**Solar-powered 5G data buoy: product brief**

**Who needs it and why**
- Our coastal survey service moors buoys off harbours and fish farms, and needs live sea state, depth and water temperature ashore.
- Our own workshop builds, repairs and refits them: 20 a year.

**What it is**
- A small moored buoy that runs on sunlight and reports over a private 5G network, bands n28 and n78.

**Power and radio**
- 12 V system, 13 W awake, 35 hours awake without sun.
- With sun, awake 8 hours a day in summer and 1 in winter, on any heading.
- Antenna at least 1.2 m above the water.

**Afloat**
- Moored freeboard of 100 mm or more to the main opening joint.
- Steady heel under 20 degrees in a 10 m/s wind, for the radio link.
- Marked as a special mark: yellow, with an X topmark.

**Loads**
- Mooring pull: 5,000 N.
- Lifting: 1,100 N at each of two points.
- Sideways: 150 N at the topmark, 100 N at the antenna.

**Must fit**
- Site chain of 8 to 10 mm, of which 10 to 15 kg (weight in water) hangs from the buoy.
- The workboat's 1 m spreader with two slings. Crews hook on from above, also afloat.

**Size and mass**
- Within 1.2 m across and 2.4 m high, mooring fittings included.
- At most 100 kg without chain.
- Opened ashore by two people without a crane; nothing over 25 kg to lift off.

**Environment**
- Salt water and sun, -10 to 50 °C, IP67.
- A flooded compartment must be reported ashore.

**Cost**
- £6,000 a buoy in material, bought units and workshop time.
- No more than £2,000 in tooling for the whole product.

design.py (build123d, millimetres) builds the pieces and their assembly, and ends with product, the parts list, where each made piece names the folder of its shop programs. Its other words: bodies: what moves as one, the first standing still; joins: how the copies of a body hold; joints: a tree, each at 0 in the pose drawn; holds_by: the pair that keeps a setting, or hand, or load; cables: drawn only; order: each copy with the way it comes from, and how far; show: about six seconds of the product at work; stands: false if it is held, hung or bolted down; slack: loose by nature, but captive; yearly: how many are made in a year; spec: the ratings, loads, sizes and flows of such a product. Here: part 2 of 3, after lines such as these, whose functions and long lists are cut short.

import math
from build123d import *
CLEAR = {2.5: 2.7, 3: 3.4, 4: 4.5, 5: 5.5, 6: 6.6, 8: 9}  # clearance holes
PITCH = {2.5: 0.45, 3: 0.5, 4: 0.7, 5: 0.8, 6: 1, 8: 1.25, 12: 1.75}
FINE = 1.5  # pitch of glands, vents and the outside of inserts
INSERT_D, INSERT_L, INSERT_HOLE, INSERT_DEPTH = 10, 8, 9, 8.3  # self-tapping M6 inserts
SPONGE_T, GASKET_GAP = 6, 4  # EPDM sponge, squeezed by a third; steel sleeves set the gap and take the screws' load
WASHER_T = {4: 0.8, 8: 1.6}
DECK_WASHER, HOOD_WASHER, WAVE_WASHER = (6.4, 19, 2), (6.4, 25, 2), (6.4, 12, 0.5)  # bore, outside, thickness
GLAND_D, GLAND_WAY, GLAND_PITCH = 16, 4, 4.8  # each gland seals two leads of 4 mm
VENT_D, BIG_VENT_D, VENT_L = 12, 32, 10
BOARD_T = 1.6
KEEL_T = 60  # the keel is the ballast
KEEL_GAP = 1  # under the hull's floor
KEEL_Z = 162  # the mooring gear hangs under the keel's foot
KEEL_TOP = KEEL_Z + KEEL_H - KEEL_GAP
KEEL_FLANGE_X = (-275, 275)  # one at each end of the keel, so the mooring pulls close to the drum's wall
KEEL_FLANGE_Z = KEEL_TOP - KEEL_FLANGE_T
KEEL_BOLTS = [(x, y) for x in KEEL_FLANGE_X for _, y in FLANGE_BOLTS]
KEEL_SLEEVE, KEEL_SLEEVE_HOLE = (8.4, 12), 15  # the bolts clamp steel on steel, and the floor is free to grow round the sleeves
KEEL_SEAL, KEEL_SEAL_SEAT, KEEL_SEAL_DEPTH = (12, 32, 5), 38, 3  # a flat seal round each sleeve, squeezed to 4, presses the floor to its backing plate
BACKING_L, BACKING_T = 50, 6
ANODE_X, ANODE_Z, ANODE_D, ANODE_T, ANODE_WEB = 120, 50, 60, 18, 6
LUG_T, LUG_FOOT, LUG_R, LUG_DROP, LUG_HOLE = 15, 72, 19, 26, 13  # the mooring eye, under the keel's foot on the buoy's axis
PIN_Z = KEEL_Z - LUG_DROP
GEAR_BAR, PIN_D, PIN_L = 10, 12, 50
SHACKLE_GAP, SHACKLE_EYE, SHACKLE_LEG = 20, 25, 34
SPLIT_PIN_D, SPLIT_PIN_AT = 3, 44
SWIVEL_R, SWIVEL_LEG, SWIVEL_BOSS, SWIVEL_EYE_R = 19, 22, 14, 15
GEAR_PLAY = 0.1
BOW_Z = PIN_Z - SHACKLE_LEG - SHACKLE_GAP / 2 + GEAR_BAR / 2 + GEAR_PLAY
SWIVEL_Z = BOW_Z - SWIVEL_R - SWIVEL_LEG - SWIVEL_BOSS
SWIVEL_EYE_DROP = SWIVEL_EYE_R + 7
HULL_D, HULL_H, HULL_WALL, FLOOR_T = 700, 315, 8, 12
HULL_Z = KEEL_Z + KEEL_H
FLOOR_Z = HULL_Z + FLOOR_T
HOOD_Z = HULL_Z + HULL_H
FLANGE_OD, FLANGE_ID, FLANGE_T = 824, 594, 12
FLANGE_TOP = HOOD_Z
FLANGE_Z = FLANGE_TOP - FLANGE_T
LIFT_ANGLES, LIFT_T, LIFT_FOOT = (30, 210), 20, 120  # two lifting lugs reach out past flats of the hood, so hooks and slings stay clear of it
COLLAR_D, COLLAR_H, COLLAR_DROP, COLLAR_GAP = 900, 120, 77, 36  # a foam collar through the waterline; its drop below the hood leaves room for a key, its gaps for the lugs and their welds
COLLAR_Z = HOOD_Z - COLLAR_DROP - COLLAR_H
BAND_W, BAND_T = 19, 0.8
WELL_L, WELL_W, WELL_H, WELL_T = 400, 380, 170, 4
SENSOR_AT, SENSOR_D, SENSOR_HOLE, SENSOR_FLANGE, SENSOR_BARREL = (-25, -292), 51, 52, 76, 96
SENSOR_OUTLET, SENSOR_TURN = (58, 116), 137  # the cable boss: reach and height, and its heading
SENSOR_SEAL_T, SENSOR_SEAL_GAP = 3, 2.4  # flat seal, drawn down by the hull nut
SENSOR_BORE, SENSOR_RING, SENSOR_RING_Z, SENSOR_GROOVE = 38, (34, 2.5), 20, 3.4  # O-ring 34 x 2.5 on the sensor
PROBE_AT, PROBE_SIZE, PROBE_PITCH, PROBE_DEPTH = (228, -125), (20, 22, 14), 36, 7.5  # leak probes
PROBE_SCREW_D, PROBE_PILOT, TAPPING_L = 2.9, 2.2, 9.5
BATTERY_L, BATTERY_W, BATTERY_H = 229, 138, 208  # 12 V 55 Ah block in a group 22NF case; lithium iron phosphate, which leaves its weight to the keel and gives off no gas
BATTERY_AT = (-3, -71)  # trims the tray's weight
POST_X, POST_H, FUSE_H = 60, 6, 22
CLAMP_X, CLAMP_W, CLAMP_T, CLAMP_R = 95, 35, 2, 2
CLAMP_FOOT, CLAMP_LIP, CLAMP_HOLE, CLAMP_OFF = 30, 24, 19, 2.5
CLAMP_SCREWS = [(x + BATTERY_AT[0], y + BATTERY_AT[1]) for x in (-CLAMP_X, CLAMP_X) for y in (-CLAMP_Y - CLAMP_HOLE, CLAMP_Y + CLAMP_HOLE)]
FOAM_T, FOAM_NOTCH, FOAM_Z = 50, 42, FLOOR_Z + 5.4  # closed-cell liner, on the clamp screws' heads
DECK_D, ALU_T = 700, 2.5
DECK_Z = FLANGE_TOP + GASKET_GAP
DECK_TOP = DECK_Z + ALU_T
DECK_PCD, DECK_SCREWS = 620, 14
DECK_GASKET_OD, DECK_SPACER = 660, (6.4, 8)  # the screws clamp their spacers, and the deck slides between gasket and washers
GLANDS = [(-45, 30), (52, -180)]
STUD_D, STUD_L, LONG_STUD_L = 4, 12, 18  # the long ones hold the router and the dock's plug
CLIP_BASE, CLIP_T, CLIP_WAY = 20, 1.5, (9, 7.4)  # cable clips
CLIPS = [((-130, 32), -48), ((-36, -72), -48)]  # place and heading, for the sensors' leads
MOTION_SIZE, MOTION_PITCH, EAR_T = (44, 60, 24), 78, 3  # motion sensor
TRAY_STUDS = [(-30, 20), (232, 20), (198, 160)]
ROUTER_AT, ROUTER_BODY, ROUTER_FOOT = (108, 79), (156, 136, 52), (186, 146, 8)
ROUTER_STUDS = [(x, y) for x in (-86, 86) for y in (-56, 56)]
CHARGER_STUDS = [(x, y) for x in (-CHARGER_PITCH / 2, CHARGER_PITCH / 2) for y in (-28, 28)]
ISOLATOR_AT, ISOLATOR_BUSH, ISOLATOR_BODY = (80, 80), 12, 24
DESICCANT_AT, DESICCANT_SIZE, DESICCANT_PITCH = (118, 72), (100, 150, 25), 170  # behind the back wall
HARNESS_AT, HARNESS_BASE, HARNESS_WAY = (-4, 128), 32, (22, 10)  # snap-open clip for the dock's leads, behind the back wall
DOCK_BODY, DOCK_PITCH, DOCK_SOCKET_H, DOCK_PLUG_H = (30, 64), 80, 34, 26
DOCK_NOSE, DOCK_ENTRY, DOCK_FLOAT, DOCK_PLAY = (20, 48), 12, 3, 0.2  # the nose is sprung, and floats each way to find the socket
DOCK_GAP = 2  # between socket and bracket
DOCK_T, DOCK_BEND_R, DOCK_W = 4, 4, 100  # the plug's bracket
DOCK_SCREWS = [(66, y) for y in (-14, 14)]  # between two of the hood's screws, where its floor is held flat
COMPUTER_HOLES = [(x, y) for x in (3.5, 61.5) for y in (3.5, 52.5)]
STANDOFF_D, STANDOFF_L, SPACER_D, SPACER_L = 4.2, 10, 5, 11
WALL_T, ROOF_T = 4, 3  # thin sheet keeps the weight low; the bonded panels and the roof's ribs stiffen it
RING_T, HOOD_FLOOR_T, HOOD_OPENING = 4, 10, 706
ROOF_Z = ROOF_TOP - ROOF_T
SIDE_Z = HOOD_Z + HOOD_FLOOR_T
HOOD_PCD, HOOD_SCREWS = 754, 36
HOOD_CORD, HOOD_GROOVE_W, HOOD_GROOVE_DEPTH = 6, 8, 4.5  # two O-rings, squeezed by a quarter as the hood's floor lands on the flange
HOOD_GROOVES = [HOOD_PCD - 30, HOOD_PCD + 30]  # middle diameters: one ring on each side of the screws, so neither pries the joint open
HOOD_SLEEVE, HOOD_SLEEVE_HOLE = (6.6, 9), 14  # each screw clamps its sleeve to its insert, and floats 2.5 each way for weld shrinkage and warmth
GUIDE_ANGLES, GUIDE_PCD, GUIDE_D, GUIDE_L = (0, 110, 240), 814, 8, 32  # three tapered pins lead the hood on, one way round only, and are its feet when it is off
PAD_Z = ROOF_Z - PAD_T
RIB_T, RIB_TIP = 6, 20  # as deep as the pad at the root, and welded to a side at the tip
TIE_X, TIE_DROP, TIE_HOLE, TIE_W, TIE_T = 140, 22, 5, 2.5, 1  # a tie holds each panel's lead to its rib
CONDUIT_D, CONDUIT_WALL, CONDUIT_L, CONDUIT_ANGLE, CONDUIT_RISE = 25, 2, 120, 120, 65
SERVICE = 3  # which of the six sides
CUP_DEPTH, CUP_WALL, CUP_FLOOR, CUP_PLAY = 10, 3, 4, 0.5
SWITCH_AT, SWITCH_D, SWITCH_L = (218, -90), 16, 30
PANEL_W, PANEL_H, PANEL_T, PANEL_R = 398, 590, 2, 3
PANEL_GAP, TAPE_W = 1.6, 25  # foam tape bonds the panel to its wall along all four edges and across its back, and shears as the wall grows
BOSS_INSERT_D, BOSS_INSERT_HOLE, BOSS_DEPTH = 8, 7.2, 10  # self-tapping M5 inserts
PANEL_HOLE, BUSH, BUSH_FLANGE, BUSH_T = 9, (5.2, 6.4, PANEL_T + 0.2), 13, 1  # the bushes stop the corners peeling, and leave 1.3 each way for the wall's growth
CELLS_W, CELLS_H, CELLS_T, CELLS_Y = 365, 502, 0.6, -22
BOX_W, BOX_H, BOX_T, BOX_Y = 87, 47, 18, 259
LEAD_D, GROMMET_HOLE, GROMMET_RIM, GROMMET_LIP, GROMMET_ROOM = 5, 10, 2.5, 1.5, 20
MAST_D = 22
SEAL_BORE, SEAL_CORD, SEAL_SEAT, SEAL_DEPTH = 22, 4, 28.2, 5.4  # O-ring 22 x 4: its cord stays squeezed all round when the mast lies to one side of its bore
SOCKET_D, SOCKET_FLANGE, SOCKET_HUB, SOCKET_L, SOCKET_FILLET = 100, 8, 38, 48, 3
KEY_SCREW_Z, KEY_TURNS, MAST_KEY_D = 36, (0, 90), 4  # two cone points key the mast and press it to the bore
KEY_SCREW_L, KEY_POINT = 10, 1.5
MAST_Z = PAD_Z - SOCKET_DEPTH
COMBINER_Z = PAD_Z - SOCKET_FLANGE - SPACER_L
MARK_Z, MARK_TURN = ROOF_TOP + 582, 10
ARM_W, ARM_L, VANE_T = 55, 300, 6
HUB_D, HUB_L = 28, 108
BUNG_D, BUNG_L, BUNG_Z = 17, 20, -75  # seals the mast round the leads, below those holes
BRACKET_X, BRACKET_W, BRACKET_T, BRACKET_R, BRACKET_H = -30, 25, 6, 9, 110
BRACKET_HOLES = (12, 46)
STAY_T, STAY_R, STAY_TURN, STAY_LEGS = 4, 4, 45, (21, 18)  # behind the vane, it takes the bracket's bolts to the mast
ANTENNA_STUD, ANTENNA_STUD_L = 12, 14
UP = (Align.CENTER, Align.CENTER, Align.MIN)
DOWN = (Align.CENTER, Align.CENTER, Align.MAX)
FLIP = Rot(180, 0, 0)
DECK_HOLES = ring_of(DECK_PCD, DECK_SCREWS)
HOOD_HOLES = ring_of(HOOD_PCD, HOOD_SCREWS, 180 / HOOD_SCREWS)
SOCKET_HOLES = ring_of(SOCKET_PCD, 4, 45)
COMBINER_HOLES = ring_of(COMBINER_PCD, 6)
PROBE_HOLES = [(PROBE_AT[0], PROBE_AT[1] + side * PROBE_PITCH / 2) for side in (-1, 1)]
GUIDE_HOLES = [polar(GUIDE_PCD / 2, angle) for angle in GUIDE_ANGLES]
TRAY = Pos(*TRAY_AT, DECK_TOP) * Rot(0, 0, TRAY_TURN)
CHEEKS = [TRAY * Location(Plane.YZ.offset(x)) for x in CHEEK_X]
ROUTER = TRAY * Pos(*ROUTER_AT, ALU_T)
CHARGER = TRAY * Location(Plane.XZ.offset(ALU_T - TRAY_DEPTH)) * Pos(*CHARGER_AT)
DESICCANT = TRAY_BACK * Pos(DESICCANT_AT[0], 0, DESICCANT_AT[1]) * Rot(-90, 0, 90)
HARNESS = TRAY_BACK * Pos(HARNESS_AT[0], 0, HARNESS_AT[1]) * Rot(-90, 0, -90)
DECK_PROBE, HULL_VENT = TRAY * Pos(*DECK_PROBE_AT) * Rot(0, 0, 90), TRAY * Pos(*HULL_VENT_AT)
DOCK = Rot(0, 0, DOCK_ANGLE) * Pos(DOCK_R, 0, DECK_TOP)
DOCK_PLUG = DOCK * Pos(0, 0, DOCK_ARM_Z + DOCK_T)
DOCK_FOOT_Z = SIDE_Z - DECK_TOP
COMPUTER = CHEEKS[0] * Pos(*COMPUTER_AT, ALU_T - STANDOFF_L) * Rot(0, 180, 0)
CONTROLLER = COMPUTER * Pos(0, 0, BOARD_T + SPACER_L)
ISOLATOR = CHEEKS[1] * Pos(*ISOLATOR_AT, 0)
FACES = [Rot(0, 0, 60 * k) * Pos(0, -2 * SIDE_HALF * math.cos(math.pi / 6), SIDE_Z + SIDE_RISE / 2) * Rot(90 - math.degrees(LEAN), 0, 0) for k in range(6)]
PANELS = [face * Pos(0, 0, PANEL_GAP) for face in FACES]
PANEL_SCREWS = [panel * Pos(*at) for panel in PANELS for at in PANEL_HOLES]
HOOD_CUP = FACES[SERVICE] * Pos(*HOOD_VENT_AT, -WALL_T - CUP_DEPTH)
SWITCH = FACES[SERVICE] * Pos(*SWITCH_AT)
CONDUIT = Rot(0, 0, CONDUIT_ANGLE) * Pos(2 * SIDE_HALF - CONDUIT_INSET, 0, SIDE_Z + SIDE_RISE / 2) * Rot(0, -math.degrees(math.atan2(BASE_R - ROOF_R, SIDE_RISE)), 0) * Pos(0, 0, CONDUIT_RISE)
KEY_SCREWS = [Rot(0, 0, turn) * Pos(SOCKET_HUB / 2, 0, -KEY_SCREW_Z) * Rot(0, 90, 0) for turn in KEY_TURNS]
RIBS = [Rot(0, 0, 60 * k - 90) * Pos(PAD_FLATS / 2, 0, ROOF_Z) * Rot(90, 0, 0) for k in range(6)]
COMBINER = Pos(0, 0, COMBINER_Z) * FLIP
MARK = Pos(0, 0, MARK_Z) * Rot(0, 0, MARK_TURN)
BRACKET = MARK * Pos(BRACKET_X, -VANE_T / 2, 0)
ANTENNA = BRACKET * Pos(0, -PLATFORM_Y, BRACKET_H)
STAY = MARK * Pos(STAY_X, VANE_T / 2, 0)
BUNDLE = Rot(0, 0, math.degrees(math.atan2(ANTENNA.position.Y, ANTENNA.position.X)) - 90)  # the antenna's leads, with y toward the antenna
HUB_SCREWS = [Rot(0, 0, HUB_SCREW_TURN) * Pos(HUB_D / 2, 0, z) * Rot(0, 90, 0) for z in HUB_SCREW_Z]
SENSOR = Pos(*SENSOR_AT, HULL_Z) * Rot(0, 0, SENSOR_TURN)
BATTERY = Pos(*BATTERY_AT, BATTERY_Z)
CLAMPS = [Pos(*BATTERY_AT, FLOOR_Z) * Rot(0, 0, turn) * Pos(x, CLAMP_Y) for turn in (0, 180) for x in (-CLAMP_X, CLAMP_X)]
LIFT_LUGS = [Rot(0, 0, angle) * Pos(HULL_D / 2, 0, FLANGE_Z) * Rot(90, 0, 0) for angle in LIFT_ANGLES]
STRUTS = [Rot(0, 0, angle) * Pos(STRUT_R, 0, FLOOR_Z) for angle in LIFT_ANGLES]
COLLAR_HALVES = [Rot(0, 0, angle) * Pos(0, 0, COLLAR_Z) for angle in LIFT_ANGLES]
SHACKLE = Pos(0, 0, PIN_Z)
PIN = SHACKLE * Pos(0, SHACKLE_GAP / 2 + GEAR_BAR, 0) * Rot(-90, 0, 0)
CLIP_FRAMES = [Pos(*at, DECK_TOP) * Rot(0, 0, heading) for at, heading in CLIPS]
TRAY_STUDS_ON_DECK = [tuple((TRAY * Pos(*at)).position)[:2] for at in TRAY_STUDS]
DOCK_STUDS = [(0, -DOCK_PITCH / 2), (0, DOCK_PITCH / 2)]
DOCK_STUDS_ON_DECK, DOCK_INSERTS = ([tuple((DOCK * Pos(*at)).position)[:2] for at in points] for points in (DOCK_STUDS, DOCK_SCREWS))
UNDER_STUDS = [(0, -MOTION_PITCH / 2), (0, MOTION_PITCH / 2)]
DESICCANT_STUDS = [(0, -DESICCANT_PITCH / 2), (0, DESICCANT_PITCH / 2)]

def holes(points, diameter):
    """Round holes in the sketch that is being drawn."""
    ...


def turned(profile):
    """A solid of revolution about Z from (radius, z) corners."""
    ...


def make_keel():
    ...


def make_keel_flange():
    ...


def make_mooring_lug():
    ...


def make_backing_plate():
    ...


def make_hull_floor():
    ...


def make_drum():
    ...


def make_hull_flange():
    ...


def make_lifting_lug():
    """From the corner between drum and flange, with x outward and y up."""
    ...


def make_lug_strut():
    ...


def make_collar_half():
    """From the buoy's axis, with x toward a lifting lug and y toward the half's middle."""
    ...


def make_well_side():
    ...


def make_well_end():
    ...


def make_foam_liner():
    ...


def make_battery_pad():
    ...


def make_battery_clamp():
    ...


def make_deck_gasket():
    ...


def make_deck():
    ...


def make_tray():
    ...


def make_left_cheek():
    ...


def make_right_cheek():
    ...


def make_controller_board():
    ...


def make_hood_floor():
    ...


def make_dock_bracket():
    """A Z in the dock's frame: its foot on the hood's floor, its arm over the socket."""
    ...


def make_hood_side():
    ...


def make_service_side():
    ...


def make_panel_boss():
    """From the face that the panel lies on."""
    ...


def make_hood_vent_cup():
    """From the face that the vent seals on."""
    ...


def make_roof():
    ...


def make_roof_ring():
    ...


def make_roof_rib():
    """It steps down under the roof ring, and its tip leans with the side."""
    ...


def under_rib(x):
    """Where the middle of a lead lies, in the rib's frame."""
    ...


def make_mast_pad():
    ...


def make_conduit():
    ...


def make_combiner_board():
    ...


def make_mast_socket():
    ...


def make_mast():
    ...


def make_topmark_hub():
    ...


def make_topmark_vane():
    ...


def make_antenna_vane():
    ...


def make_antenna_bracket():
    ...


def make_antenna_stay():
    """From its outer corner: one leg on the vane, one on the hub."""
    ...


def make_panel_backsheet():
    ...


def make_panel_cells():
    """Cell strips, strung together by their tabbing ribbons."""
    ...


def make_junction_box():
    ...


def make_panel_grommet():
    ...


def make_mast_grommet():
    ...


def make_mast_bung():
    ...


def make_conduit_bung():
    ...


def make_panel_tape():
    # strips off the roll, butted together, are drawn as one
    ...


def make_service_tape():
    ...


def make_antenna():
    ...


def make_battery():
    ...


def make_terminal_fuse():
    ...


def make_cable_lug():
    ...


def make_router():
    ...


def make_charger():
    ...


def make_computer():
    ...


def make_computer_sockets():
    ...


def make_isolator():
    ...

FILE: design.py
def make_key_switch():
    # sold with the sealing ring under its bezel and a cap over its keyway
    with BuildPart() as switch:
        Cylinder(11, 6, align=UP)
        chamfer(switch.edges().group_by(Axis.Z)[-1], 1.5)
        Cylinder(SWITCH_D / 2, SWITCH_L / 2, align=DOWN)
        Cylinder(SWITCH_D / 2 - 1.5, SWITCH_L, align=DOWN)
        with Locations((0, 0, 6)):
            Box(2, 8, 6, mode=Mode.SUBTRACT)
    return switch.part


def eared_box(size, pitch, hole):
    """A potted unit with a fixing ear at each end, along Y."""
    with BuildPart() as unit:
        Box(*size, align=UP)
        fillet(unit.edges().filter_by(Axis.Z), 3)
        with BuildSketch():
            SlotCenterToCenter(pitch, 12, rotation=90)
            holes([(0, -pitch / 2), (0, pitch / 2)], hole)
        extrude(amount=EAR_T)
    return unit.part


def make_motion_sensor():
    return eared_box(MOTION_SIZE, MOTION_PITCH, CLEAR[4] + 0.3)


def make_leak_probe():
    return eared_box(PROBE_SIZE, PROBE_PITCH, CLEAR[3])


def make_desiccant():
    return eared_box(DESICCANT_SIZE, DESICCANT_PITCH, CLEAR[4] + 0.3)


def make_dock_socket():
    # its contacts and the gland in its end stay undrawn
    with BuildPart() as socket:
        add(eared_box((*DOCK_BODY, DOCK_SOCKET_H), DOCK_PITCH, CLEAR[4] + 0.3))
        with BuildSketch(Plane.XY.offset(DOCK_SOCKET_H)):
            RectangleRounded(*(size + 2 * DOCK_PLAY for size in DOCK_NOSE), 4)
        extrude(amount=-DOCK_ENTRY - DOCK_GAP, mode=Mode.SUBTRACT)
        chamfer(socket.faces().sort_by(Axis.Z)[-1].inner_wires()[0].edges(), 1.5)
    return socket.part


def make_dock_plug():
    # its contacts, their float and the gland in its top stay undrawn
    with BuildPart() as plug:
        add(eared_box((*DOCK_BODY, DOCK_PLUG_H), DOCK_PITCH, CLEAR[4] + 0.3))
        with BuildSketch():
            RectangleRounded(*DOCK_NOSE, 4)
        extrude(amount=-DOCK_T - DOCK_GAP - DOCK_ENTRY)
        chamfer(plug.edges().group_by(Axis.Z)[0], 2.5)
    return plug.part


def make_sensor_housing():
    rim, barrel, bore, face = SENSOR_FLANGE / 2, SENSOR_D / 2, SENSOR_BORE / 2, -SENSOR_SEAL_GAP
    return turned([(bore, face - 6), (rim - 5, face - 6), (rim, face - 1), (rim, face), (barrel, face), (barrel, SENSOR_BARREL), (bore + 1, SENSOR_BARREL), (bore, SENSOR_BARREL - 3)])


def make_sensor_seal():
    return make_ring(SENSOR_D, SENSOR_FLANGE, SENSOR_SEAL_T)


def make_sensor_nut():
    with BuildPart() as nut:
        Cylinder(SENSOR_FLANGE / 2, 9, align=UP)
        Cylinder(31, 28, align=UP)
        with Locations((0, 0, 9)):
            with PolarLocations(33, 4):
                Box(9, 8, 19, align=UP)
        Hole(SENSOR_D / 2)
    return nut.part


def make_water_sensor():
    # its cap nut turns on the body, and is drawn in one with it
    stem, root, face = SENSOR_BORE / 2 - 0.1, SENSOR_RING[0] / 2, -SENSOR_SEAL_GAP - 6
    low, high = SENSOR_RING_Z - SENSOR_GROOVE / 2, SENSOR_RING_Z + SENSOR_GROOVE / 2
    with BuildPart() as sensor:
        with BuildSketch(Plane.XZ) as profile:
            Polygon((0, face), (stem, face), (stem, low), (root, low), (root, high), (stem, high), (stem, SENSOR_BARREL), (SENSOR_D / 2, SENSOR_BARREL),
                    (SENSOR_D / 2, SENSOR_BARREL - 14), (32, SENSOR_BARREL - 14), (32, SENSOR_BARREL + 12), (24, SENSOR_BARREL + 14), (24, 152), (0, 152), align=None)
            fillet(profile.vertices().sort_by_distance((24, 152))[0], 14)
        revolve(axis=Axis.Z)
        with Locations(Pos(0, 0, SENSOR_OUTLET[1] + FLOOR_T) * Rot(0, 90, 0)):
            Cylinder(6, SENSOR_OUTLET[0], align=UP)
    return sensor.part


def vent(thread_d, flats, head):
    # sold with its membrane and the sealing ring under its head
    with BuildPart() as part:
        add(hexagon(flats, 3))
        Cylinder(flats / 2 - 0.5, head, align=UP)
        Cylinder(thread_d / 2, VENT_L, align=DOWN)
        with Locations(Pos(0, 0, -VENT_L) * FLIP):
            Hole(thread_d / 2 - 3, VENT_L + head - 3)
    return part.part


def make_hull_vent():
    return vent(VENT_D, 16, 7)


def make_hood_vent():
    return vent(BIG_VENT_D, 36, 12)


def make_anode():
    return turned([(CLEAR[8] / 2, 0), (ANODE_D / 2, 0), (ANODE_D / 2 - 5, ANODE_T), (11, ANODE_T), (11, ANODE_WEB), (CLEAR[8] / 2, ANODE_WEB)])


def make_shackle():
    leg = (SHACKLE_GAP + GEAR_BAR) / 2
    with BuildPart() as shackle:
        with BuildLine(Plane.YZ) as path:
            Line((-leg, -PIN_D / 2), (-leg, -SHACKLE_LEG))
            CenterArc((0, -SHACKLE_LEG), leg, 180, 180)
            Line((leg, -SHACKLE_LEG), (leg, -PIN_D / 2))
        with BuildSketch(Plane.XY.offset(-PIN_D / 2)):
            with Locations((0, -leg)):
                Circle(GEAR_BAR / 2 - GEAR_PLAY)
        sweep(path=path.line)
        with Locations(*[Pos(0, y) * Rot(90, 0, 0) for y in (-leg, leg)]):
            Cylinder(SHACKLE_EYE / 2, GEAR_BAR)
        with Locations(Rot(90, 0, 0)):
            Hole(PIN_D / 2)
        with Locations(Pos(0, 2 * leg) * Rot(-90, 0, 0)):
            Hole(PIN_D / 2 + GEAR_PLAY, 2 * leg)
    return shackle.part


def make_shackle_pin():
    with BuildPart() as pin:
        add(turned([(0, -PIN_L), (PIN_D / 2 - 1, -PIN_L), (PIN_D / 2, 1 - PIN_L), (PIN_D / 2, 0), (9, 0), (9, 3), (8, 4), (0, 4)]))
        with Locations(Pos(0, 0, -SPLIT_PIN_AT) * Rot(0, 90, 0)):
            Hole(SPLIT_PIN_D / 2)
    return pin.part


def make_split_pin():
    with BuildPart() as pin:
        with Locations((0, 0, 1)):
            Cylinder(SPLIT_PIN_D / 2, PIN_D + 3, align=DOWN)
        with Locations(*[Pos(0, 0, -PIN_D - 1) * Rot(spread, 0, 0) for spread in (-40, 40)]):
            Box(2, 1.4, 7, align=DOWN)
        with Locations(Pos(0, 0, 3.2) * Rot(0, 90, 0)):
            Torus(2.2, 0.9)
    return pin.part


def make_swivel_bow():
    foot = -SWIVEL_R - SWIVEL_LEG
    with BuildPart() as bow:
        with BuildLine(Plane.XZ) as path:
            Line((-SWIVEL_R, foot - 2), (-SWIVEL_R, -SWIVEL_R))
            CenterArc((0, -SWIVEL_R), SWIVEL_R, 180, -180)
            Line((SWIVEL_R, -SWIVEL_R), (SWIVEL_R, foot - 2))
        with BuildSketch(Plane.XY.offset(foot - 2)):
            with Locations((-SWIVEL_R, 0)):
                Circle(GEAR_BAR / 2)
        sweep(path=path.line)
        with BuildSketch(Plane.XY.offset(foot)):
            SlotCenterToCenter(2 * SWIVEL_R, GEAR_BAR + 2)
            Circle(12)
            Circle(PIN_D / 2 + GEAR_PLAY, mode=Mode.SUBTRACT)
        extrude(amount=-SWIVEL_BOSS)
    return bow.part


def make_swivel_eye():
    with BuildPart() as eye:
        add(turned([(0, -6), (8, -6), (10, -0.5), (PIN_D / 2, -0.5), (PIN_D / 2, SWIVEL_BOSS + GEAR_PLAY), (10, SWIVEL_BOSS + GEAR_PLAY), (10, SWIVEL_BOSS + 5), (0, SWIVEL_BOSS + 5)]))
        with Locations(Pos(0, 0, -SWIVEL_EYE_DROP) * Rot(90, 0, 0)):
            Torus(SWIVEL_EYE_R, GEAR_BAR / 2)
    return eye.part


# ======== Standard parts

def make_ring(bore, outside, height):
    with BuildPart() as ring:
        Cylinder(outside / 2, height, align=UP)
        Hole(bore / 2)
    return ring.part


def make_washer(d):
    return make_ring(*{4: (4.3, 9), 8: (8.4, 16)}[d], WASHER_T[d])


def make_flanged_sleeve(bore, outside, length, flange, height):
    """Its flange stands on z = 0."""
    return turned([(bore / 2, -length), (outside / 2, -length), (outside / 2, 0), (flange / 2, 0), (flange / 2, height), (bore / 2, height)])


def make_guide_pin():
    with BuildPart() as pin:
        add(turned([(0, 0), (GUIDE_D / 2, 0), (GUIDE_D / 2, GUIDE_L - 12), (2.5, GUIDE_L), (0, GUIDE_L)]))
        add(shank(6, 6, 0.6))
        with Locations((0, 0, GUIDE_L - 3)):
            add(hexagon(3, 3), mode=Mode.SUBTRACT)
    return pin.part


def shank(d, length, tip):
    return turned([(0, -length), (d / 2 - tip, -length), (d / 2, tip - length), (d / 2, 0), (0, 0)])


def hexagon(flats, height):
    with BuildPart() as prism:
        with BuildSketch():
            RegularPolygon(flats / 2, 6, major_radius=False)
        extrude(amount=height)
    return prism.part


def make_button_screw(d, length):
    """ISO 7380"""
    head, high, key = {4: (7.6, 2.2, 2.5), 5: (9.5, 2.75, 3), 6: (10.5, 3.3, 4)}[d]
    with BuildPart() as screw:
        with BuildSketch(Plane.XZ):
            with BuildLine():
                rim = Polyline((0.22 * head, high), (0, high), (0, 0), (head / 2, 0), (head / 2, 0.15 * high))
                RadiusArc(rim @ 1, rim @ 0, -0.55 * head)
            make_face()
        revolve(axis=Axis.Z)
        add(shank(d, length, min(0.12 * d, 0.6)))
        with Locations((0, 0, 0.4 * high)):
            add(hexagon(key, high), mode=Mode.SUBTRACT)
    return screw.part


def make_pan_screw(d, length, tip=0.3):
    """ISO 7045, and tapping screws with a long tip"""
    head, high = {2.5: (5, 2.1), 2.9: (5.6, 2.4), 3: (5.6, 2.4)}[d]
    with BuildPart() as screw:
        add(turned([(0, -length), (max(d / 2 - tip, 0.4), -length), (d / 2, tip - length), (d / 2, 0), (head / 2, 0), (head / 2, 0.5 * high), (0.3 * head, high), (0, high)]))
        with Locations((0, 0, high)):
            for turn in (0, 90):
                Box(0.5 * head, 0.12 * head, high, rotation=(0, 0, turn), mode=Mode.SUBTRACT)
    return screw.part


def make_hex_bolt(length):
    """ISO 4017 M8"""
    with BuildPart() as bolt:
        add(hexagon(13, 5.3))
        add(shank(8, length, 0.6))
    return bolt.part


def make_cone_screw():
    """ISO 4027 M6, standing on its point"""
    with BuildPart() as screw:
        add(turned([(0, 0), (KEY_POINT / 2, 0), (3, 3 - KEY_POINT / 2), (3, KEY_SCREW_L), (0, KEY_SCREW_L)]))
        with Locations((0, 0, KEY_SCREW_L - 3.5)):
            add(hexagon(3, 3.5), mode=Mode.SUBTRACT)
    return screw.part


def make_nut(d, flats, height, collar=0):
    with BuildPart() as nut:
        add(hexagon(flats, height))
        if collar:
            Cylinder(0.45 * flats, collar, align=UP)
        Hole(d / 2)
    return nut.part


def make_stud(length):
    return turned([(0, 0), (STUD_D / 2, 0), (STUD_D / 2, length - 0.48), (STUD_D / 2 - 0.48, length), (0, length)])


def make_insert(bore, outside):
    return turned([(bore / 2, 0), (bore / 2, -INSERT_L), (outside / 2 - 0.7, -INSERT_L), (outside / 2, 1 - INSERT_L), (outside / 2, 0)])


def make_gland():
    # sold with the sealing ring under its body; its cap squeezes the seal on to both leads
    with BuildPart() as gland:
        add(turned([(0, -8), (GLAND_D / 2, -8), (GLAND_D / 2, 0), (7.6, 0), (7.6, 5.5), (10.6, 5.5), (10.6, 19), (10, 20.5), (7.6, 25), (0, 25)]))
        add(hexagon(19, 3.5))
        with GridLocations(GLAND_PITCH, 0, 2, 1):
            Hole(GLAND_WAY / 2)
    return gland.part


def make_cable_clip(base, room):
    with BuildPart() as clip:
        Box(base, base, CLIP_T, align=UP)
        Box(base / 2, room[0] + 2 * CLIP_T, room[1] + 2 * CLIP_T, align=UP)
        with Locations((0, 0, CLIP_T)):
            Box(base, *room, align=UP, mode=Mode.SUBTRACT)
    return clip.part


def make_cable_tie():
    """Drawn tight through a rib's hole and round the lead, in the rib's frame."""
    top, bottom = -TIE_DROP - math.sqrt(TIE_HOLE**2 - TIE_W**2) / 2, under_rib(TIE_X - TIE_W)[1] - LEAD_D / 2
    with BuildPart() as tie:
        with Locations((TIE_X, (top + bottom) / 2)):
            Box(TIE_W, top - bottom + 2 * TIE_T, RIB_T + 2 * TIE_T)
            Box(TIE_W, top - bottom, RIB_T, mode=Mode.SUBTRACT)
            with Locations((0, 0, RIB_T / 2)):
                Box(4.5, 4.5, 3.5, align=UP)
    return tie.part


def make_o_ring(bore, cord):
    with BuildPart() as ring:
        Torus((bore + cord) / 2, cord / 2)
    return ring.part


def seated(z, gap=GASKET_GAP, thickness=SPONGE_T):
    """A gasket, as thick as it is cut, in the middle of the gap that begins at z."""
    return Pos(0, 0, z + (gap - thickness) / 2)


if __name__ == "__main__":
    anode, side, rib, vane = make_anode(), make_hood_side(), make_roof_rib(), make_topmark_vane()
    keel_flange, backing_plate, lifting_lug, probe = make_keel_flange(), make_backing_plate(), make_lifting_lug(), make_leak_probe()
    well_side, well_end, strut, clamp = make_well_side(), make_well_end(), make_lug_strut(), make_battery_clamp()
    collar_half = make_collar_half()
    backsheet, cells, box, panel_grommet = make_panel_backsheet(), make_panel_cells(), make_junction_box(), make_panel_grommet()
    boss, boss_insert, bush = make_panel_boss(), make_insert(5, BOSS_INSERT_D), make_flanged_sleeve(*BUSH, BUSH_FLANGE, BUSH_T)
    insert, stud, long_stud, gland, guide_pin = make_insert(6, INSERT_D), make_stud(STUD_L), make_stud(LONG_STUD_L), make_gland(), make_guide_pin()
    keel_seal, clip, tie = make_ring(*KEEL_SEAL), make_cable_clip(CLIP_BASE, CLIP_WAY), make_cable_tie()
    keel_sleeve, deck_spacer = make_ring(*KEEL_SLEEVE, FLOOR_T + KEEL_GAP), make_ring(*DECK_SPACER, GASKET_GAP + ALU_T)
    hood_sleeve, tape = make_ring(*HOOD_SLEEVE, FLANGE_T), make_panel_tape()
    washer = {d: make_washer(d) for d in WASHER_T}
    deck_washer, hood_washer, wave_washer = make_ring(*DECK_WASHER), make_ring(*HOOD_WASHER), make_ring(*WAVE_WASHER)
    deck_screw, hood_screw, socket_screw, short_screw = (make_button_screw(6, length) for length in (25, 20, 16, 10))
    panel_screw, bracket_screw = make_button_screw(5, 10), make_button_screw(4, 25)
    probe_screw, hub_screw, cone_screw = make_pan_screw(PROBE_SCREW_D, TAPPING_L, 0.8 * PROBE_SCREW_D), make_button_screw(4, 10), make_cone_screw()
    stack_screw, combiner_screw = make_pan_screw(2.5, 20), make_pan_screw(3, 20)
    keel_bolt, anode_bolt = make_hex_bolt(30), make_hex_bolt(20)
    nut_4, thin_nut, gland_nut = make_nut(4, 7, 3.2, 5), make_nut(12, 18, 6), make_nut(GLAND_D, 22, 5)
    standoff, spacer = make_ring(2.5, STANDOFF_D, STANDOFF_L), make_ring(3.2, SPACER_D, SPACER_L)
    anodes = [Pos(x, KEEL_T / 2, KEEL_Z + ANODE_Z) * Rot(-90, 0, 0) for x in (-ANODE_X, ANODE_X)]
    posts = [BATTERY * Pos(x, 0, BATTERY_H + POST_H) for x in (-POST_X, POST_X)]
    on_bracket = [BRACKET * Pos(0, -BRACKET_T, z) * Rot(90, 0, 0) for z in BRACKET_HOLES]

    assembly = Compound(children=[
        Pos(0, KEEL_T / 2, KEEL_Z) * Rot(90, 0, 0) * make_keel(),  # Keel-1
        *[Pos(x, 0, KEEL_FLANGE_Z) * keel_flange for x in KEEL_FLANGE_X],  # Keel flange
        Pos(0, LUG_T / 2, PIN_Z) * Rot(90, 0, 0) * make_mooring_lug(),  # Mooring lug-1
        *[at * anode for at in anodes],  # Anode
        *[at * Pos(0, 0, ANODE_WEB) * anode_bolt for at in anodes],  # Anode bolt
        *[Pos(*at) * seated(KEEL_TOP, KEEL_GAP + KEEL_SEAL_DEPTH, KEEL_SEAL[2]) * keel_seal for at in KEEL_BOLTS],  # Keel seal
        *[Pos(*at, KEEL_TOP) * keel_sleeve for at in KEEL_BOLTS],  # Keel sleeve
        Pos(0, 0, HULL_Z) * make_hull_floor(),  # Hull floor-1
        *[Pos(0, way * (WELL_W - WELL_T) / 2, FLOOR_Z) * well_side for way in (-1, 1)],  # Well side
        *[Pos(way * (WELL_L - WELL_T) / 2, 0, FLOOR_Z) * Rot(0, 0, 90) * well_end for way in (-1, 1)],  # Well end

        Pos(0, 0, FLOOR_Z) * make_drum(),  # Drum-1
        *[at * strut for at in STRUTS],  # Lug strut
        Pos(0, 0, FLANGE_Z) * make_hull_flange(),  # Hull flange-1
        *[Pos(*at, FLANGE_TOP) * insert for at in DECK_HOLES],  # Deck insert
        *[Pos(*at, FLOOR_Z) * insert for at in CLAMP_SCREWS],  # Clamp insert
        *[at * lifting_lug for at in LIFT_LUGS],  # Lifting lug
        *[at * collar_half for at in COLLAR_HALVES],  # Collar half
        Pos(0, 0, COLLAR_Z + (COLLAR_H - BAND_W) / 2) * make_ring(COLLAR_D, COLLAR_D + 2 * BAND_T, BAND_W),  # Collar band-1
        *[Pos(x, 0, FLOOR_Z) * backing_plate for x in KEEL_FLANGE_X],  # Backing plate
        *[Pos(*at, FLOOR_Z + BACKING_T) * washer[8] for at in KEEL_BOLTS],  # Keel washer
        *[Pos(*at, FLOOR_Z + BACKING_T + WASHER_T[8]) * keel_bolt for at in KEEL_BOLTS],  # Keel bolt
        SENSOR * make_sensor_housing(),  # Sensor housing-1
        SENSOR * seated(-SENSOR_SEAL_GAP, SENSOR_SEAL_GAP, SENSOR_SEAL_T) * make_sensor_seal(),  # Sensor seal-1
        SENSOR * Pos(0, 0, FLOOR_T) * make_sensor_nut(),  # Sensor nut-1
        SENSOR * make_water_sensor(),  # Water sensor-1
        SENSOR * Pos(0, 0, SENSOR_RING_Z) * make_o_ring(*SENSOR_RING),  # Sensor O-ring-1
        Pos(*PROBE_AT, FLOOR_Z) * probe,  # Leak probe-1
        *[Pos(*at, FLOOR_Z + EAR_T) * probe_screw for at in PROBE_HOLES],  # Probe screw
        Pos(*BATTERY_AT) * seated(FLOOR_Z) * make_battery_pad(),  # Battery pad-1
        BATTERY * make_battery(),  # Battery-1
        *[at * clamp for at in CLAMPS],  # Battery clamp
        *[at * Pos(0, CLAMP_HOLE, CLAMP_T) * short_screw for at in CLAMPS],  # Clamp screw
        Pos(0, 0, FOAM_Z) * make_foam_liner(),  # Foam liner-1
        posts[0] * make_terminal_fuse(),  # Battery fuse-1
        posts[1] * make_cable_lug(),  # Battery lug-1
        *[at * Pos(0, 0, CLAMP_T) * wave_washer for at in posts],  # Terminal washer
        *[at * Pos(0, 0, CLAMP_T + WAVE_WASHER[2]) * short_screw for at in posts],  # Terminal screw

        seated(FLANGE_TOP) * make_deck_gasket(),  # Deck gasket-1
        *[Pos(*at, FLANGE_TOP) * deck_spacer for at in DECK_HOLES],  # Deck spacer
        Pos(0, 0, DECK_Z) * make_deck(),  # Deck-1
        *[Pos(*at, DECK_TOP) * deck_washer for at in DECK_HOLES],  # Deck sealing washer
        *[Pos(*at, DECK_TOP + DECK_WASHER[2]) * deck_screw for at in DECK_HOLES],  # Deck screw
        *[at * clip for at in CLIP_FRAMES],  # Cable clip
        *[Pos(*at, DECK_TOP) * gland for at in GLANDS],  # Gland
        *[Pos(*at, DECK_Z) * FLIP * gland_nut for at in GLANDS],  # Gland nut
        *[Pos(*at, DECK_Z) * stud for at in TRAY_STUDS_ON_DECK],  # Tray stud
        *[Pos(*at, DECK_TOP) * FLIP * stud for at in UNDER_STUDS],  # Deck stud
        Pos(0, 0, DECK_Z) * FLIP * make_motion_sensor(),  # Motion sensor-1
        *[Pos(*at, DECK_Z - EAR_T) * FLIP * nut_4 for at in UNDER_STUDS],  # Deck nut
        DECK_PROBE * probe,  # Deck probe-1
        HULL_VENT * make_hull_vent(),  # Hull vent-1
        HULL_VENT * Pos(0, 0, -ALU_T) * FLIP * thin_nut,  # Bulkhead nut-1
        DOCK * make_dock_socket(),  # Dock socket-1
        *[DOCK * Pos(*at, -ALU_T) * stud for at in DOCK_STUDS],  # Socket stud
        *[DOCK * Pos(*at, EAR_T) * nut_4 for at in DOCK_STUDS],  # Socket nut
        TRAY * make_tray(),  # Tray-1
        CHEEKS[0] * make_left_cheek(),  # Left cheek-1
        CHEEKS[1] * make_right_cheek(),  # Right cheek-1
        *[TRAY * Pos(*at, ALU_T) * nut_4 for at in TRAY_STUDS],  # Tray nut
        ROUTER * make_router(),  # Router-1
        *[ROUTER * Pos(*at, -ALU_T) * long_stud for at in ROUTER_STUDS],  # Router stud
        *[ROUTER * Pos(*at, ROUTER_FOOT[2]) * nut_4 for at in ROUTER_STUDS],  # Router nut
        CHARGER * make_charger(),  # Solar charger-1
        *[CHARGER * Pos(*at, -ALU_T) * stud for at in CHARGER_STUDS],  # Charger stud
        *[CHARGER * Pos(*at, EAR_T) * nut_4 for at in CHARGER_STUDS],  # Charger nut
        DESICCANT * make_desiccant(),  # Desiccant-1
        *[DESICCANT * Pos(*at, -ALU_T) * stud for at in DESICCANT_STUDS],  # Desiccant stud
        *[DESICCANT * Pos(*at, EAR_T) * nut_4 for at in DESICCANT_STUDS],  # Desiccant nut
        HARNESS * make_cable_clip(HARNESS_BASE, HARNESS_WAY),  # Harness clip-1
        ISOLATOR * make_isolator(),  # Isolator-1
        ISOLATOR * Pos(0, 0, ALU_T) * thin_nut,  # Isolator nut-1
        *[COMPUTER * Pos(*at, -STANDOFF_L) * standoff for at in COMPUTER_HOLES],  # Standoff
        COMPUTER * make_computer(),  # Computer-1
        COMPUTER * make_computer_sockets(),  # Computer sockets-1
        *[COMPUTER * Pos(*at, BOARD_T) * spacer for at in COMPUTER_HOLES],  # Stack spacer
        CONTROLLER * make_controller_board(),  # Controller board-1
        *[CONTROLLER * Pos(*at, BOARD_T) * stack_screw for at in COMPUTER_HOLES],  # Stack screw

        Pos(0, 0, FLANGE_TOP - HOOD_GROOVE_DEPTH / 2) * make_o_ring(HOOD_GROOVES[0] - HOOD_CORD, HOOD_CORD),  # Inner hood O-ring-1
        Pos(0, 0, FLANGE_TOP - HOOD_GROOVE_DEPTH / 2) * make_o_ring(HOOD_GROOVES[1] - HOOD_CORD, HOOD_CORD),  # Outer hood O-ring-1
        Pos(0, 0, HOOD_Z) * make_hood_floor(),  # Hood floor-1
        *[Pos(*at, HOOD_Z) * FLIP * insert for at in HOOD_HOLES + GUIDE_HOLES],  # Hood insert
        *[Pos(*at, HOOD_Z) * FLIP * guide_pin for at in GUIDE_HOLES],  # Guide pin
        *[Pos(*at, FLANGE_Z) * hood_sleeve for at in HOOD_HOLES],  # Hood sleeve
        *[Pos(*at, FLANGE_Z) * FLIP * hood_washer for at in HOOD_HOLES],  # Hood washer
        *[Pos(*at, FLANGE_Z - HOOD_WASHER[2]) * FLIP * hood_screw for at in HOOD_HOLES],  # Hood screw
        *[Pos(*at, SIDE_Z) * insert for at in DOCK_INSERTS],  # Dock insert
        DOCK * make_dock_bracket(),  # Dock bracket-1
        *[DOCK * Pos(*at, DOCK_FOOT_Z + DOCK_T) * short_screw for at in DOCK_SCREWS],  # Dock screw
        DOCK_PLUG * make_dock_plug(),  # Dock plug-1
        *[DOCK_PLUG * Pos(*at, -DOCK_T) * long_stud for at in DOCK_STUDS],  # Plug stud
        *[DOCK_PLUG * Pos(*at, EAR_T) * nut_4 for at in DOCK_STUDS],  # Plug nut
        *[face * side for k, face in enumerate(FACES) if k != SERVICE],  # Hood side
        FACES[SERVICE] * make_service_side(),  # Service side-1
        HOOD_CUP * make_hood_vent_cup(),  # Hood vent cup-1
        HOOD_CUP * make_hood_vent(),  # Hood vent-1
        HOOD_CUP * Pos(0, 0, -CUP_FLOOR) * FLIP * make_nut(BIG_VENT_D, 41, 6),  # Hood vent nut-1
        SWITCH * make_key_switch(),  # Key switch-1
        SWITCH * Pos(0, 0, -WALL_T) * FLIP * gland_nut,  # Switch nut-1
        CONDUIT * make_conduit(),  # Conduit-1
        CONDUIT * Pos(0, 0, CONDUIT_L / 2 - BUNG_L) * make_conduit_bung(),  # Conduit bung-1
        Pos(0, 0, ROOF_Z) * make_roof(),  # Roof-1
        Pos(0, 0, ROOF_Z - RING_T) * make_roof_ring(),  # Roof ring-1
        Pos(0, 0, PAD_Z) * make_mast_pad(),  # Mast pad-1
        *[at * rib for at in RIBS],  # Roof rib
        *[at * tie for at in RIBS],  # Cable tie
        *[face * Pos(0, BOX_Y) * panel_grommet for face in FACES],  # Panel grommet
        *[at * boss for at in PANEL_SCREWS],  # Panel boss
        *[at * boss_insert for at in PANEL_SCREWS],  # Panel insert
        *[face * tape for k, face in enumerate(FACES) if k != SERVICE],  # Panel tape
        FACES[SERVICE] * make_service_tape(),  # Service tape-1
        *[at * backsheet for at in PANELS],  # Solar panel
        *[at * Pos(0, CELLS_Y, PANEL_T) * cells for at in PANELS],  # Solar cells
        *[at * Pos(0, BOX_Y, PANEL_T) * box for at in PANELS],  # Junction box
        *[at * Pos(0, 0, BUSH[2]) * bush for at in PANEL_SCREWS],  # Panel bush
        *[at * Pos(0, 0, BUSH[2] + BUSH_T) * panel_screw for at in PANEL_SCREWS],  # Panel screw

        *[Pos(*at, PAD_Z) * FLIP * insert for at in SOCKET_HOLES],  # Pad insert
        Pos(0, 0, PAD_Z + SEAL_DEPTH / 2) * make_o_ring(SEAL_BORE, SEAL_CORD),  # Mast O-ring-1
        Pos(0, 0, PAD_Z) * make_mast_socket(),  # Mast socket-1
        *[Pos(*at, PAD_Z - SOCKET_FLANGE) * FLIP * socket_screw for at in SOCKET_HOLES],  # Socket screw
        *[Pos(*at, COMBINER_Z) * spacer for at in COMBINER_HOLES],  # Combiner spacer
        COMBINER * make_combiner_board(),  # Combiner board-1
        *[COMBINER * Pos(*at, BOARD_T) * combiner_screw for at in COMBINER_HOLES],  # Combiner screw
        Pos(0, 0, MAST_Z) * make_mast(),  # Mast-1
        *[Pos(0, 0, PAD_Z) * at * Pos(0, 0, (MAST_D - SOCKET_HUB - MAST_KEY_D + KEY_POINT) / 2) * cone_screw for at in KEY_SCREWS],  # Mast screw
        Pos(0, 0, MARK_Z + BUNG_Z) * BUNDLE * make_mast_bung(),  # Mast bung-1
        MARK * make_topmark_hub(),  # Topmark hub-1
        *[MARK * Rot(0, 0, turn) * Rot(90, 0, 0) * vane for turn in (0, 90, 270)],  # Topmark vane
        MARK * Rot(0, 0, 180) * Rot(90, 0, 0) * make_antenna_vane(),  # Antenna vane-1
        STAY * make_antenna_stay(),  # Antenna stay-1
        *[MARK * at * Pos(0, 0, STAY_T) * hub_screw for at in HUB_SCREWS],  # Topmark screw
        Pos(0, 0, MARK_Z + HUB_L / 2) * BUNDLE * make_mast_grommet(),  # Mast grommet-1
        BRACKET * make_antenna_bracket(),  # Antenna bracket-1
        *[at * bracket_screw for at in on_bracket],  # Bracket screw
        *[at * Pos(0, 0, -BRACKET_T - VANE_T - STAY_T) * FLIP * washer[4] for at in on_bracket],  # Bracket washer
        *[at * Pos(0, 0, -BRACKET_T - VANE_T - STAY_T - WASHER_T[4]) * FLIP * nut_4 for at in on_bracket],  # Bracket nut
        ANTENNA * make_antenna(),  # Antenna-1
        ANTENNA * Pos(0, 0, -BRACKET_T) * FLIP * thin_nut,  # Antenna nut-1

        SHACKLE * make_shackle(),  # Shackle-1
        PIN * make_shackle_pin(),  # Shackle pin-1
        PIN * Pos(PIN_D / 2, 0, -SPLIT_PIN_AT) * Rot(0, 90, 0) * make_split_pin(),  # Split pin-1
        Pos(0, 0, BOW_Z) * make_swivel_bow(),  # Swivel bow-1
        Pos(0, 0, SWIVEL_Z) * make_swivel_eye(),  # Swivel eye-1
    ])


# ======== The product

def copies(name, count):
    return [f"{name}-{k + 1}" for k in range(count)]


def made(name, material, finish):
    return {name: {"folder": name.lower().replace(" ", "_"), "material": material, "finish": finish}}


def thread(male, d, pitch, start, end, at=(0, 0)):
    return {"male": male, "d": d, "pitch": pitch, "from": [*at, start], "to": [*at, end]}


def stainless(size):
    return {"bought": size, "material": "stainless steel 316", "finish": "stainless steel"}


YELLOW, BLACK = "#e6da20 plastic", "#26272b plastic"
PANEL = "semi-flexible solar panel 18 V 20 W, 398 x 590"
SOUNDER = "through-hull depth and temperature sensor 12 V 1 W, RS-485"
COMPUTER_UNIT = "single-board computer 5 V 3 W, 85 x 56, conformally coated"
DOCK_CONTACTS = "three coaxial contacts 50 ohm 6 GHz, two of 16 A and two for signals"
TAPE = {"bought": f"double-sided acrylic foam tape for polyethylene (LSE grade), {TAPE_W} x {PANEL_GAP}, 3 m off the roll", "material": "foam", "finish": "white foam", "grams": 82}
SWIVEL = "eye-and-eye mooring swivel 10 mm, galvanised"
INSERT = {**stainless("self-tapping threaded insert M6 x 8, stainless"), "grams": 3, "threads": [thread(True, INSERT_D, -FINE, 0, -INSERT_L), thread(False, 6, PITCH[6], 0, -INSERT_L)]}
PROBE = {"bought": "two-pin leak probe, potted", "material": "PVC", "finish": "black plastic", "grams": 12}
NYLON = {"material": "PA6", "finish": "black plastic"}
EPDM = {"material": "rubber EPDM", "finish": "grey rubber"}
LOCK_NUT = {"bought": "gland lock nut M16 x 1.5", **NYLON, "grams": 2, "threads": [thread(False, GLAND_D, FINE, 0, 5)]}
SPACER = {"bought": "spacer 3.2 x 5 x 11", "material": "PA6", "finish": "white plastic", "grams": 0.2}
GALVANISED = {"material": "mild steel S235", "finish": "hot-dip zinc steel"}

PIECES = {
    **made("Keel", "mild steel S235", "#26272b paint"),
    **made("Keel flange", "mild steel S235", "#26272b paint"),
    **made("Mooring lug", "mild steel S235", "#26272b paint"),
    **made("Backing plate", "mild steel S235", "zinc steel"),
    **made("Deck gasket", "foam", "black foam"),  # this and the next are soft closed-cell EPDM sponge
    **made("Battery pad", "foam", "black foam"),
    **made("Hull floor", "HDPE", BLACK),
    **made("Drum", "HDPE", YELLOW),
    **made("Hull flange", "HDPE", YELLOW),
    **made("Lifting lug", "HDPE", YELLOW),
    **made("Collar half", "foam", "#e6da20 foam"),  # closed-cell polyethylene, UV-stabilised
    **made("Lug strut", "HDPE", BLACK),
    **made("Well side", "HDPE", BLACK),
    **made("Well end", "HDPE", BLACK),
    **made("Foam liner", "foam", "black foam"),  # closed-cell polyethylene
    **made("Battery clamp", "stainless steel 316", "stainless steel"),
    **made("Deck", "aluminium 5052-H32", "aluminium"),
    **made("Tray", "aluminium 5052-H32", "aluminium"),
    **made("Left cheek", "aluminium 5052-H32", "aluminium"),
    **made("Right cheek", "aluminium 5052-H32", "aluminium"),
    **made("Dock bracket", "aluminium 5052-H32", "aluminium"),
    **made("Controller board", "FR4", "green"),
    **made("Combiner board", "FR4", "green"),
    **made("Hood floor", "HDPE", YELLOW),  # all yellow sheet is a UV-stabilised marine grade
    **made("Hood side", "HDPE", YELLOW),
    **made("Service side", "HDPE", YELLOW),
    **made("Panel boss", "HDPE", YELLOW),
    **made("Hood vent cup", "HDPE", YELLOW),
    **made("Roof", "HDPE", YELLOW),
    **made("Roof ring", "HDPE", YELLOW),
    **made("Roof rib", "HDPE", YELLOW),
    **made("Mast pad", "HDPE", YELLOW),
    **made("Conduit", "HDPE", YELLOW),
    **made("Mast socket", "aluminium 6061-T6", "anodised aluminium"),
    **made("Mast", "aluminium 6061-T6", "#e6da20 paint"),
    **made("Topmark hub", "HDPE", YELLOW),
    **made("Topmark vane", "HDPE", YELLOW),
    **made("Antenna vane", "HDPE", YELLOW),
    **made("Antenna bracket", "aluminium 5052-H32", "anodised aluminium"),
    **made("Antenna stay", "aluminium 5052-H32", "anodised aluminium"),

    "Solar panel": {"bought": PANEL, "material": "PET", "finish": "#eef0f4 plastic", "grams": 560},
    "Solar cells": {"bought": PANEL, "material": "silicon", "finish": "#2c3c84 plastic", "grams": 220},
    "Junction box": {"bought": PANEL, "material": "PC", "finish": "#35373b plastic", "grams": 50},
    "Antenna": {"bought": "marine 5G antenna, 2 x 2 MIMO and GNSS, bands n28 and n78", "material": "ASA", "finish": "white plastic", "grams": 130,
                "threads": [thread(True, ANTENNA_STUD, 1, 0, -ANTENNA_STUD_L)]},
    "Battery": {"bought": "sealed LiFePO4 battery 12.8 V 55 Ah, group 22NF, with built-in BMS protection, thermistor and cold-charge cut-off", "material": "ABS", "finish": "black plastic", "grams": 6500,
                "threads": [thread(False, 6, PITCH[6], BATTERY_H + POST_H, BATTERY_H + POST_H - 12, (x, 0)) for x in (-POST_X, POST_X)]},
    "Battery fuse": {"bought": "battery terminal fuse 15 A 58 V", "finish": "red plastic", "grams": 30},
    "Battery lug": {"bought": "ring terminal M6, 2.5 mm2", "material": "copper", "finish": "tin", "grams": 3},
    "Router": {"bought": "5G router 9-30 V 8 W, 2 x 2 MIMO and GNSS, bands n28 and n78, IP67", "material": "aluminium A380", "finish": "#5d5e60 paint", "grams": 750},
    "Solar charger": {"bought": "MPPT solar charger 12 V 10 A for LiFePO4, with low-voltage cut-off and remote on/off input, IP67", "material": "PC", "finish": "black plastic", "grams": 380},
    "Isolator": {"bought": "sealed toggle switch 24 V DC 20 A, IP67", "material": "PA6", "finish": "black plastic", "grams": 25, "threads": [thread(True, ISOLATOR_BUSH, 0.75, 0, 11)]},
    "Computer": {"bought": COMPUTER_UNIT, "material": "FR4", "finish": "#1f6b35 plastic", "grams": 28},
    "Computer sockets": {"bought": COMPUTER_UNIT, "finish": "nickel", "grams": 18},
    "Motion sensor": {"bought": "inertial wave sensor 12 V 0.5 W, RS-485, IP67", "material": "PC", "finish": "black plastic", "grams": 90},
    "Key switch": {"bought": "sealed key switch 24 V DC 1 A, M16, IP68", **NYLON, "grams": 22, "threads": [thread(True, SWITCH_D, FINE, 0, -SWITCH_L / 2)]},
    "Leak probe": PROBE, "Deck probe": PROBE,
    "Desiccant": {"bought": "silica gel cassette 150 x 100 x 25", "material": "PP", "finish": "white plastic", "grams": 300},
    "Hood vent": {"bought": "membrane vent M32 x 1.5, 16 L/min at 12 mbar, IP68", **NYLON, "grams": 20, "threads": [thread(True, BIG_VENT_D, FINE, 0, -VENT_L)]},
    "Hood vent nut": {"bought": "gland lock nut M32 x 1.5", **NYLON, "grams": 5, "threads": [thread(False, BIG_VENT_D, FINE, 0, 6)]},
    "Hull vent": {"bought": "membrane vent M12 x 1.5, IP68", **NYLON, "grams": 3, "threads": [thread(True, VENT_D, FINE, 0, -VENT_L)]},
    "Dock plug": {"bought": f"blind-mate docking plug, self-aligning, {DOCK_CONTACTS}", "material": "PA6-GF30", "finish": "grey plastic", "grams": 90},
    "Dock socket": {"bought": f"blind-mate docking socket, {DOCK_CONTACTS}", "material": "PA6-GF30", "finish": "grey plastic", "grams": 90},
    "Panel tape": TAPE, "Service tape": TAPE,
    "Water sensor": {"bought": SOUNDER, "material": "PA6-GF30", "finish": "#3a3b3e plastic", "grams": 220, "threads": [thread(False, SENSOR_D, 2, SENSOR_BARREL - 14, SENSOR_BARREL)]},
    "Sensor housing": {"bought": "through-hull housing 51 mm", "material": "PA6-GF30", "finish": "#3a3b3e plastic", "grams": 120, "threads": [thread(True, SENSOR_D, 2, 0, SENSOR_BARREL)]},
    "Sensor nut": {"bought": "hull nut M51 x 2", "material": "PA6-GF30", "finish": "#55565a plastic", "grams": 50, "threads": [thread(False, SENSOR_D, 2, 0, 28)]},
    "Sensor seal": {"bought": "flat seal 51 x 76 x 3", "material": "rubber EPDM", "finish": "black rubber", "grams": 9},
    "Anode": {"bought": "zinc disc anode 60 mm", "material": "zinc", "finish": "zinc", "grams": 270},
    "Shackle": {"bought": "dee shackle 10 mm, galvanised", **GALVANISED, "grams": 115,
                "threads": [{"male": False, "d": PIN_D, "pitch": PITCH[12], "from": [0, -SHACKLE_GAP / 2, 0], "to": [0, -SHACKLE_GAP / 2 - GEAR_BAR, 0]}]},
    "Shackle pin": {"bought": "shackle pin 12 x 50, galvanised", **GALVANISED, "grams": 50, "threads": [thread(True, PIN_D, PITCH[12], 2 - SHACKLE_GAP - GEAR_BAR, -PIN_L)]},
    "Split pin": {**stainless("split pin 3.2 x 20, ISO 1234"), "grams": 1.3, "set": True},
    "Swivel bow": {"bought": SWIVEL, **GALVANISED, "grams": 140},
    "Swivel eye": {"bought": SWIVEL, **GALVANISED, "grams": 95},
    "Panel grommet": {"bought": f"push-in sealing grommet for a 5 mm lead, 10 mm hole and {WALL_T} mm wall", **EPDM, "grams": 1},
    "Mast grommet": {"bought": "push-in sealing grommet for three leads, 14 mm hole and 4 mm wall", **EPDM, "grams": 2},
    "Stack spacer": SPACER, "Combiner spacer": SPACER,
    "Deck insert": INSERT, "Hood insert": INSERT, "Pad insert": INSERT, "Dock insert": INSERT, "Clamp insert": INSERT,
    "Panel insert": {**stainless("self-tapping threaded insert M5 x 8, stainless"), "grams": 1.8,
                     "threads": [thread(True, BOSS_INSERT_D, -1, 0, -INSERT_L), thread(False, 5, PITCH[5], 0, -INSERT_L)]},
    "Gland": {"bought": "cable gland M16 x 1.5 with a two-hole seal for 4 mm leads, IP68", "material": "PA6", "finish": "black plastic", "grams": 8, "threads": [thread(True, GLAND_D, FINE, 0, -8)]},
    "Gland nut": LOCK_NUT, "Switch nut": LOCK_NUT,
    "Mast O-ring": {"bought": f"ORING {SEAL_BORE}x{SEAL_CORD}", "material": "rubber EPDM"},
    **{f"{name} hood O-ring": {"bought": f"ORING {middle - HOOD_CORD}x{HOOD_CORD}", "material": "rubber EPDM"} for name, middle in zip(("Inner", "Outer"), HOOD_GROOVES)},  # 50 Shore A, vulcanised from cord
    "Keel seal": {"bought": "flat seal 12 x 32 x 5", "material": "rubber EPDM", "finish": "black rubber", "grams": 4},
    "Sensor O-ring": {"bought": "ORING 34x2.5", "material": "rubber EPDM"},
    "Mast bung": {"bought": "split cable bung for a 16 mm bore and three leads", "material": "rubber EPDM", "finish": "black rubber", "grams": 5},
    "Conduit bung": {"bought": "split cable bung for a 21 mm bore and four leads", "material": "rubber EPDM", "finish": "black rubber", "grams": 7},
    "Cable clip": {"bought": "self-adhesive cable clip 20 x 20", "material": "PA6", "finish": "white plastic", "grams": 1},
    "Harness clip": {"bought": "self-adhesive snap-open cable clip 32 x 32", "material": "PA6", "finish": "white plastic", "grams": 4},
    "Cable tie": {"bought": "cable tie 2.5 x 100", "material": "PA6", "finish": "black plastic", "grams": 0.3},
    "Keel sleeve": {**stainless("spacer sleeve 8.4 x 12 x 13"), "grams": 6},
    "Hood sleeve": {**stainless("spacer sleeve 6.6 x 9 x 12"), "grams": 2.8},
    "Deck spacer": {**stainless("spacer sleeve 6.4 x 8 x 6.5"), "grams": 0.9},
    "Collar band": {**stainless(f"stainless band {BAND_W} x {BAND_T} with buckle, 3 m off the roll"), "grams": 340},
    "Panel bush": {**stainless("flanged sleeve 5.2 x 6.4 x 2.2, collar 13 x 1"), "finish": "#eef0f4 paint", "grams": 1.1},
    "Guide pin": {**stainless("tapered guide pin 8 x 32 with M6 stud"), "grams": 12, "threads": [thread(True, 6, PITCH[6], 0, -6)]},
    "Hood washer": {**stainless("bonded sealing washer 6.4 x 25, stainless with an EPDM face"), "grams": 4.6},
    "Mast screw": {**stainless("cone-point set screw M6 x 10, ISO 4027"), "grams": 1.5, "threads": [thread(True, 6, PITCH[6], 3 - KEY_POINT / 2, KEY_SCREW_L)]},
    "Deck sealing washer": {**stainless("bonded sealing washer 6.4 x 19, stainless with an EPDM face"), "grams": 2.6},
    "Panel screw": {**stainless("ISO7380 M5x10"), "finish": "#e6da20 paint"},
    "Anode bolt": stainless("ISO4017 M8x20"), "Keel bolt": stainless("ISO4017 M8x30"), "Keel washer": stainless("ISO7089 M8"), "Terminal washer": stainless("DIN137 M6"),
    "Deck screw": stainless("ISO7380 M6x25"), "Hood screw": stainless("ISO7380 M6x20"), "Dock screw": stainless("ISO7380 M6x10"),
    "Clamp screw": stainless("ISO7380 M6x10"), "Terminal screw": stainless("ISO7380 M6x10"), "Socket screw": stainless("ISO7380 M6x16"),
    "Probe screw": stainless("TAPPING 2.9x9.5"), "Topmark screw": stainless("ISO7380 M4x10"),
    "Bracket screw": stainless("ISO7380 M4x25"), "Bracket washer": stainless("ISO7089 M4"),
    "Antenna nut": stainless("ISO4035 M12x1"), "Isolator nut": stainless("ISO4035 M12x0.75"),
    "Bulkhead nut": stainless("ISO4035 M12x1.5"),
    "Standoff": stainless("STANDOFF M2.5x10"), "Stack screw": stainless("ISO7045 M2.5x20"), "Combiner screw": stainless("ISO7045 M3x20"),
    "Router stud": stainless("STUD M4x18"), "Plug stud": stainless("STUD M4x18"),
    **{name: stainless("STUD M4x12") for name in ("Tray stud", "Deck stud", "Charger stud", "Desiccant stud", "Socket stud")},
    **{name: stainless("ISO10511 M4") for name in ("Tray nut", "Deck nut", "Router nut", "Charger nut", "Desiccant nut", "Bracket nut", "Socket nut", "Plug nut")},
}

COUNTS = {
    "Anode": 2, "Anode bolt": 2, "Well side": 2, "Well end": 2, "Probe screw": 2, "Terminal screw": 2, "Terminal washer": 2,
    "Mast screw": len(KEY_SCREWS), "Topmark screw": len(HUB_SCREWS), "Cable clip": len(CLIPS), "Topmark vane": 3, "Hood side": len(FACES) - 1,
    "Guide pin": len(GUIDE_HOLES), "Hood insert": len(HOOD_HOLES + GUIDE_HOLES), "Panel tape": len(FACES) - 1,
    **dict.fromkeys(("Lifting lug", "Lug strut", "Collar half"), len(LIFT_ANGLES)),
    **dict.fromkeys(("Socket stud", "Socket nut", "Plug stud", "Plug nut"), len(DOCK_STUDS)),
    **dict.fromkeys(("Dock insert", "Dock screw"), len(DOCK_SCREWS)),
    **dict.fromkeys(("Keel flange", "Backing plate"), len(KEEL_FLANGE_X)),
    **dict.fromkeys(("Battery clamp", "Clamp insert", "Clamp screw"), len(CLAMPS)),
    **dict.fromkeys(("Desiccant stud", "Desiccant nut"), len(DESICCANT_STUDS)),
    **dict.fromkeys(("Keel seal", "Keel sleeve", "Keel washer", "Keel bolt"), len(KEEL_BOLTS)),
    **dict.fromkeys(("Deck insert", "Deck spacer", "Deck sealing washer", "Deck screw"), DECK_SCREWS),
    **dict.fromkeys(("Gland", "Gland nut"), len(GLANDS)),
    **dict.fromkeys(("Tray stud", "Tray nut"), len(TRAY_STUDS)),
    **dict.fromkeys(("Deck stud", "Deck nut"), len(UNDER_STUDS)),
    **dict.fromkeys(("Router stud", "Router nut"), len(ROUTER_STUDS)),
    **dict.fromkeys(("Charger stud", "Charger nut"), len(CHARGER_STUDS)),
    **dict.fromkeys(("Standoff", "Stack spacer", "Stack screw"), len(COMPUTER_HOLES)),
    **dict.fromkeys(("Hood sleeve", "Hood washer", "Hood screw"), HOOD_SCREWS),
    **dict.fromkeys(("Roof rib", "Cable tie", "Panel grommet", "Solar panel", "Solar cells", "Junction box"), len(FACES)),
    **dict.fromkeys(("Panel boss", "Panel insert", "Panel bush", "Panel screw"), len(PANEL_SCREWS)),
    **dict.fromkeys(("Pad insert", "Socket screw"), len(SOCKET_HOLES)),
    **dict.fromkeys(("Combiner spacer", "Combiner screw"), len(COMBINER_HOLES)),
    **dict.fromkeys(("Bracket screw", "Bracket washer", "Bracket nut"), len(BRACKET_HOLES)),
}
X, Y, Z = Vector(1, 0, 0), Vector(0, 1, 0), Vector(0, 0, 1)


def every(*names):
    return [copy for name in names for copy in copies(name, COUNTS.get(name, 1))]


def point(frame, *at):
    return (frame * Pos(*at)).position


def way(frame, direction=Z):
    return point(frame, *direction) - frame.position


def numbers(vector, digits=4):
    return [round(v, digits) + 0.0 for v in vector]


def put(what, direction=None, travel=30):
    """One step of assembly: all copies of a piece, a group, or the copies listed."""
    step = {"put": what if isinstance(what, list) else [what] if what[0] == "@" else every(what)}
    return {**step, "from": numbers(direction), "travel": travel} if direction else step


def put_by(what, *moves):
    return {**put(what), "path": [numbers(move) for move in moves]}
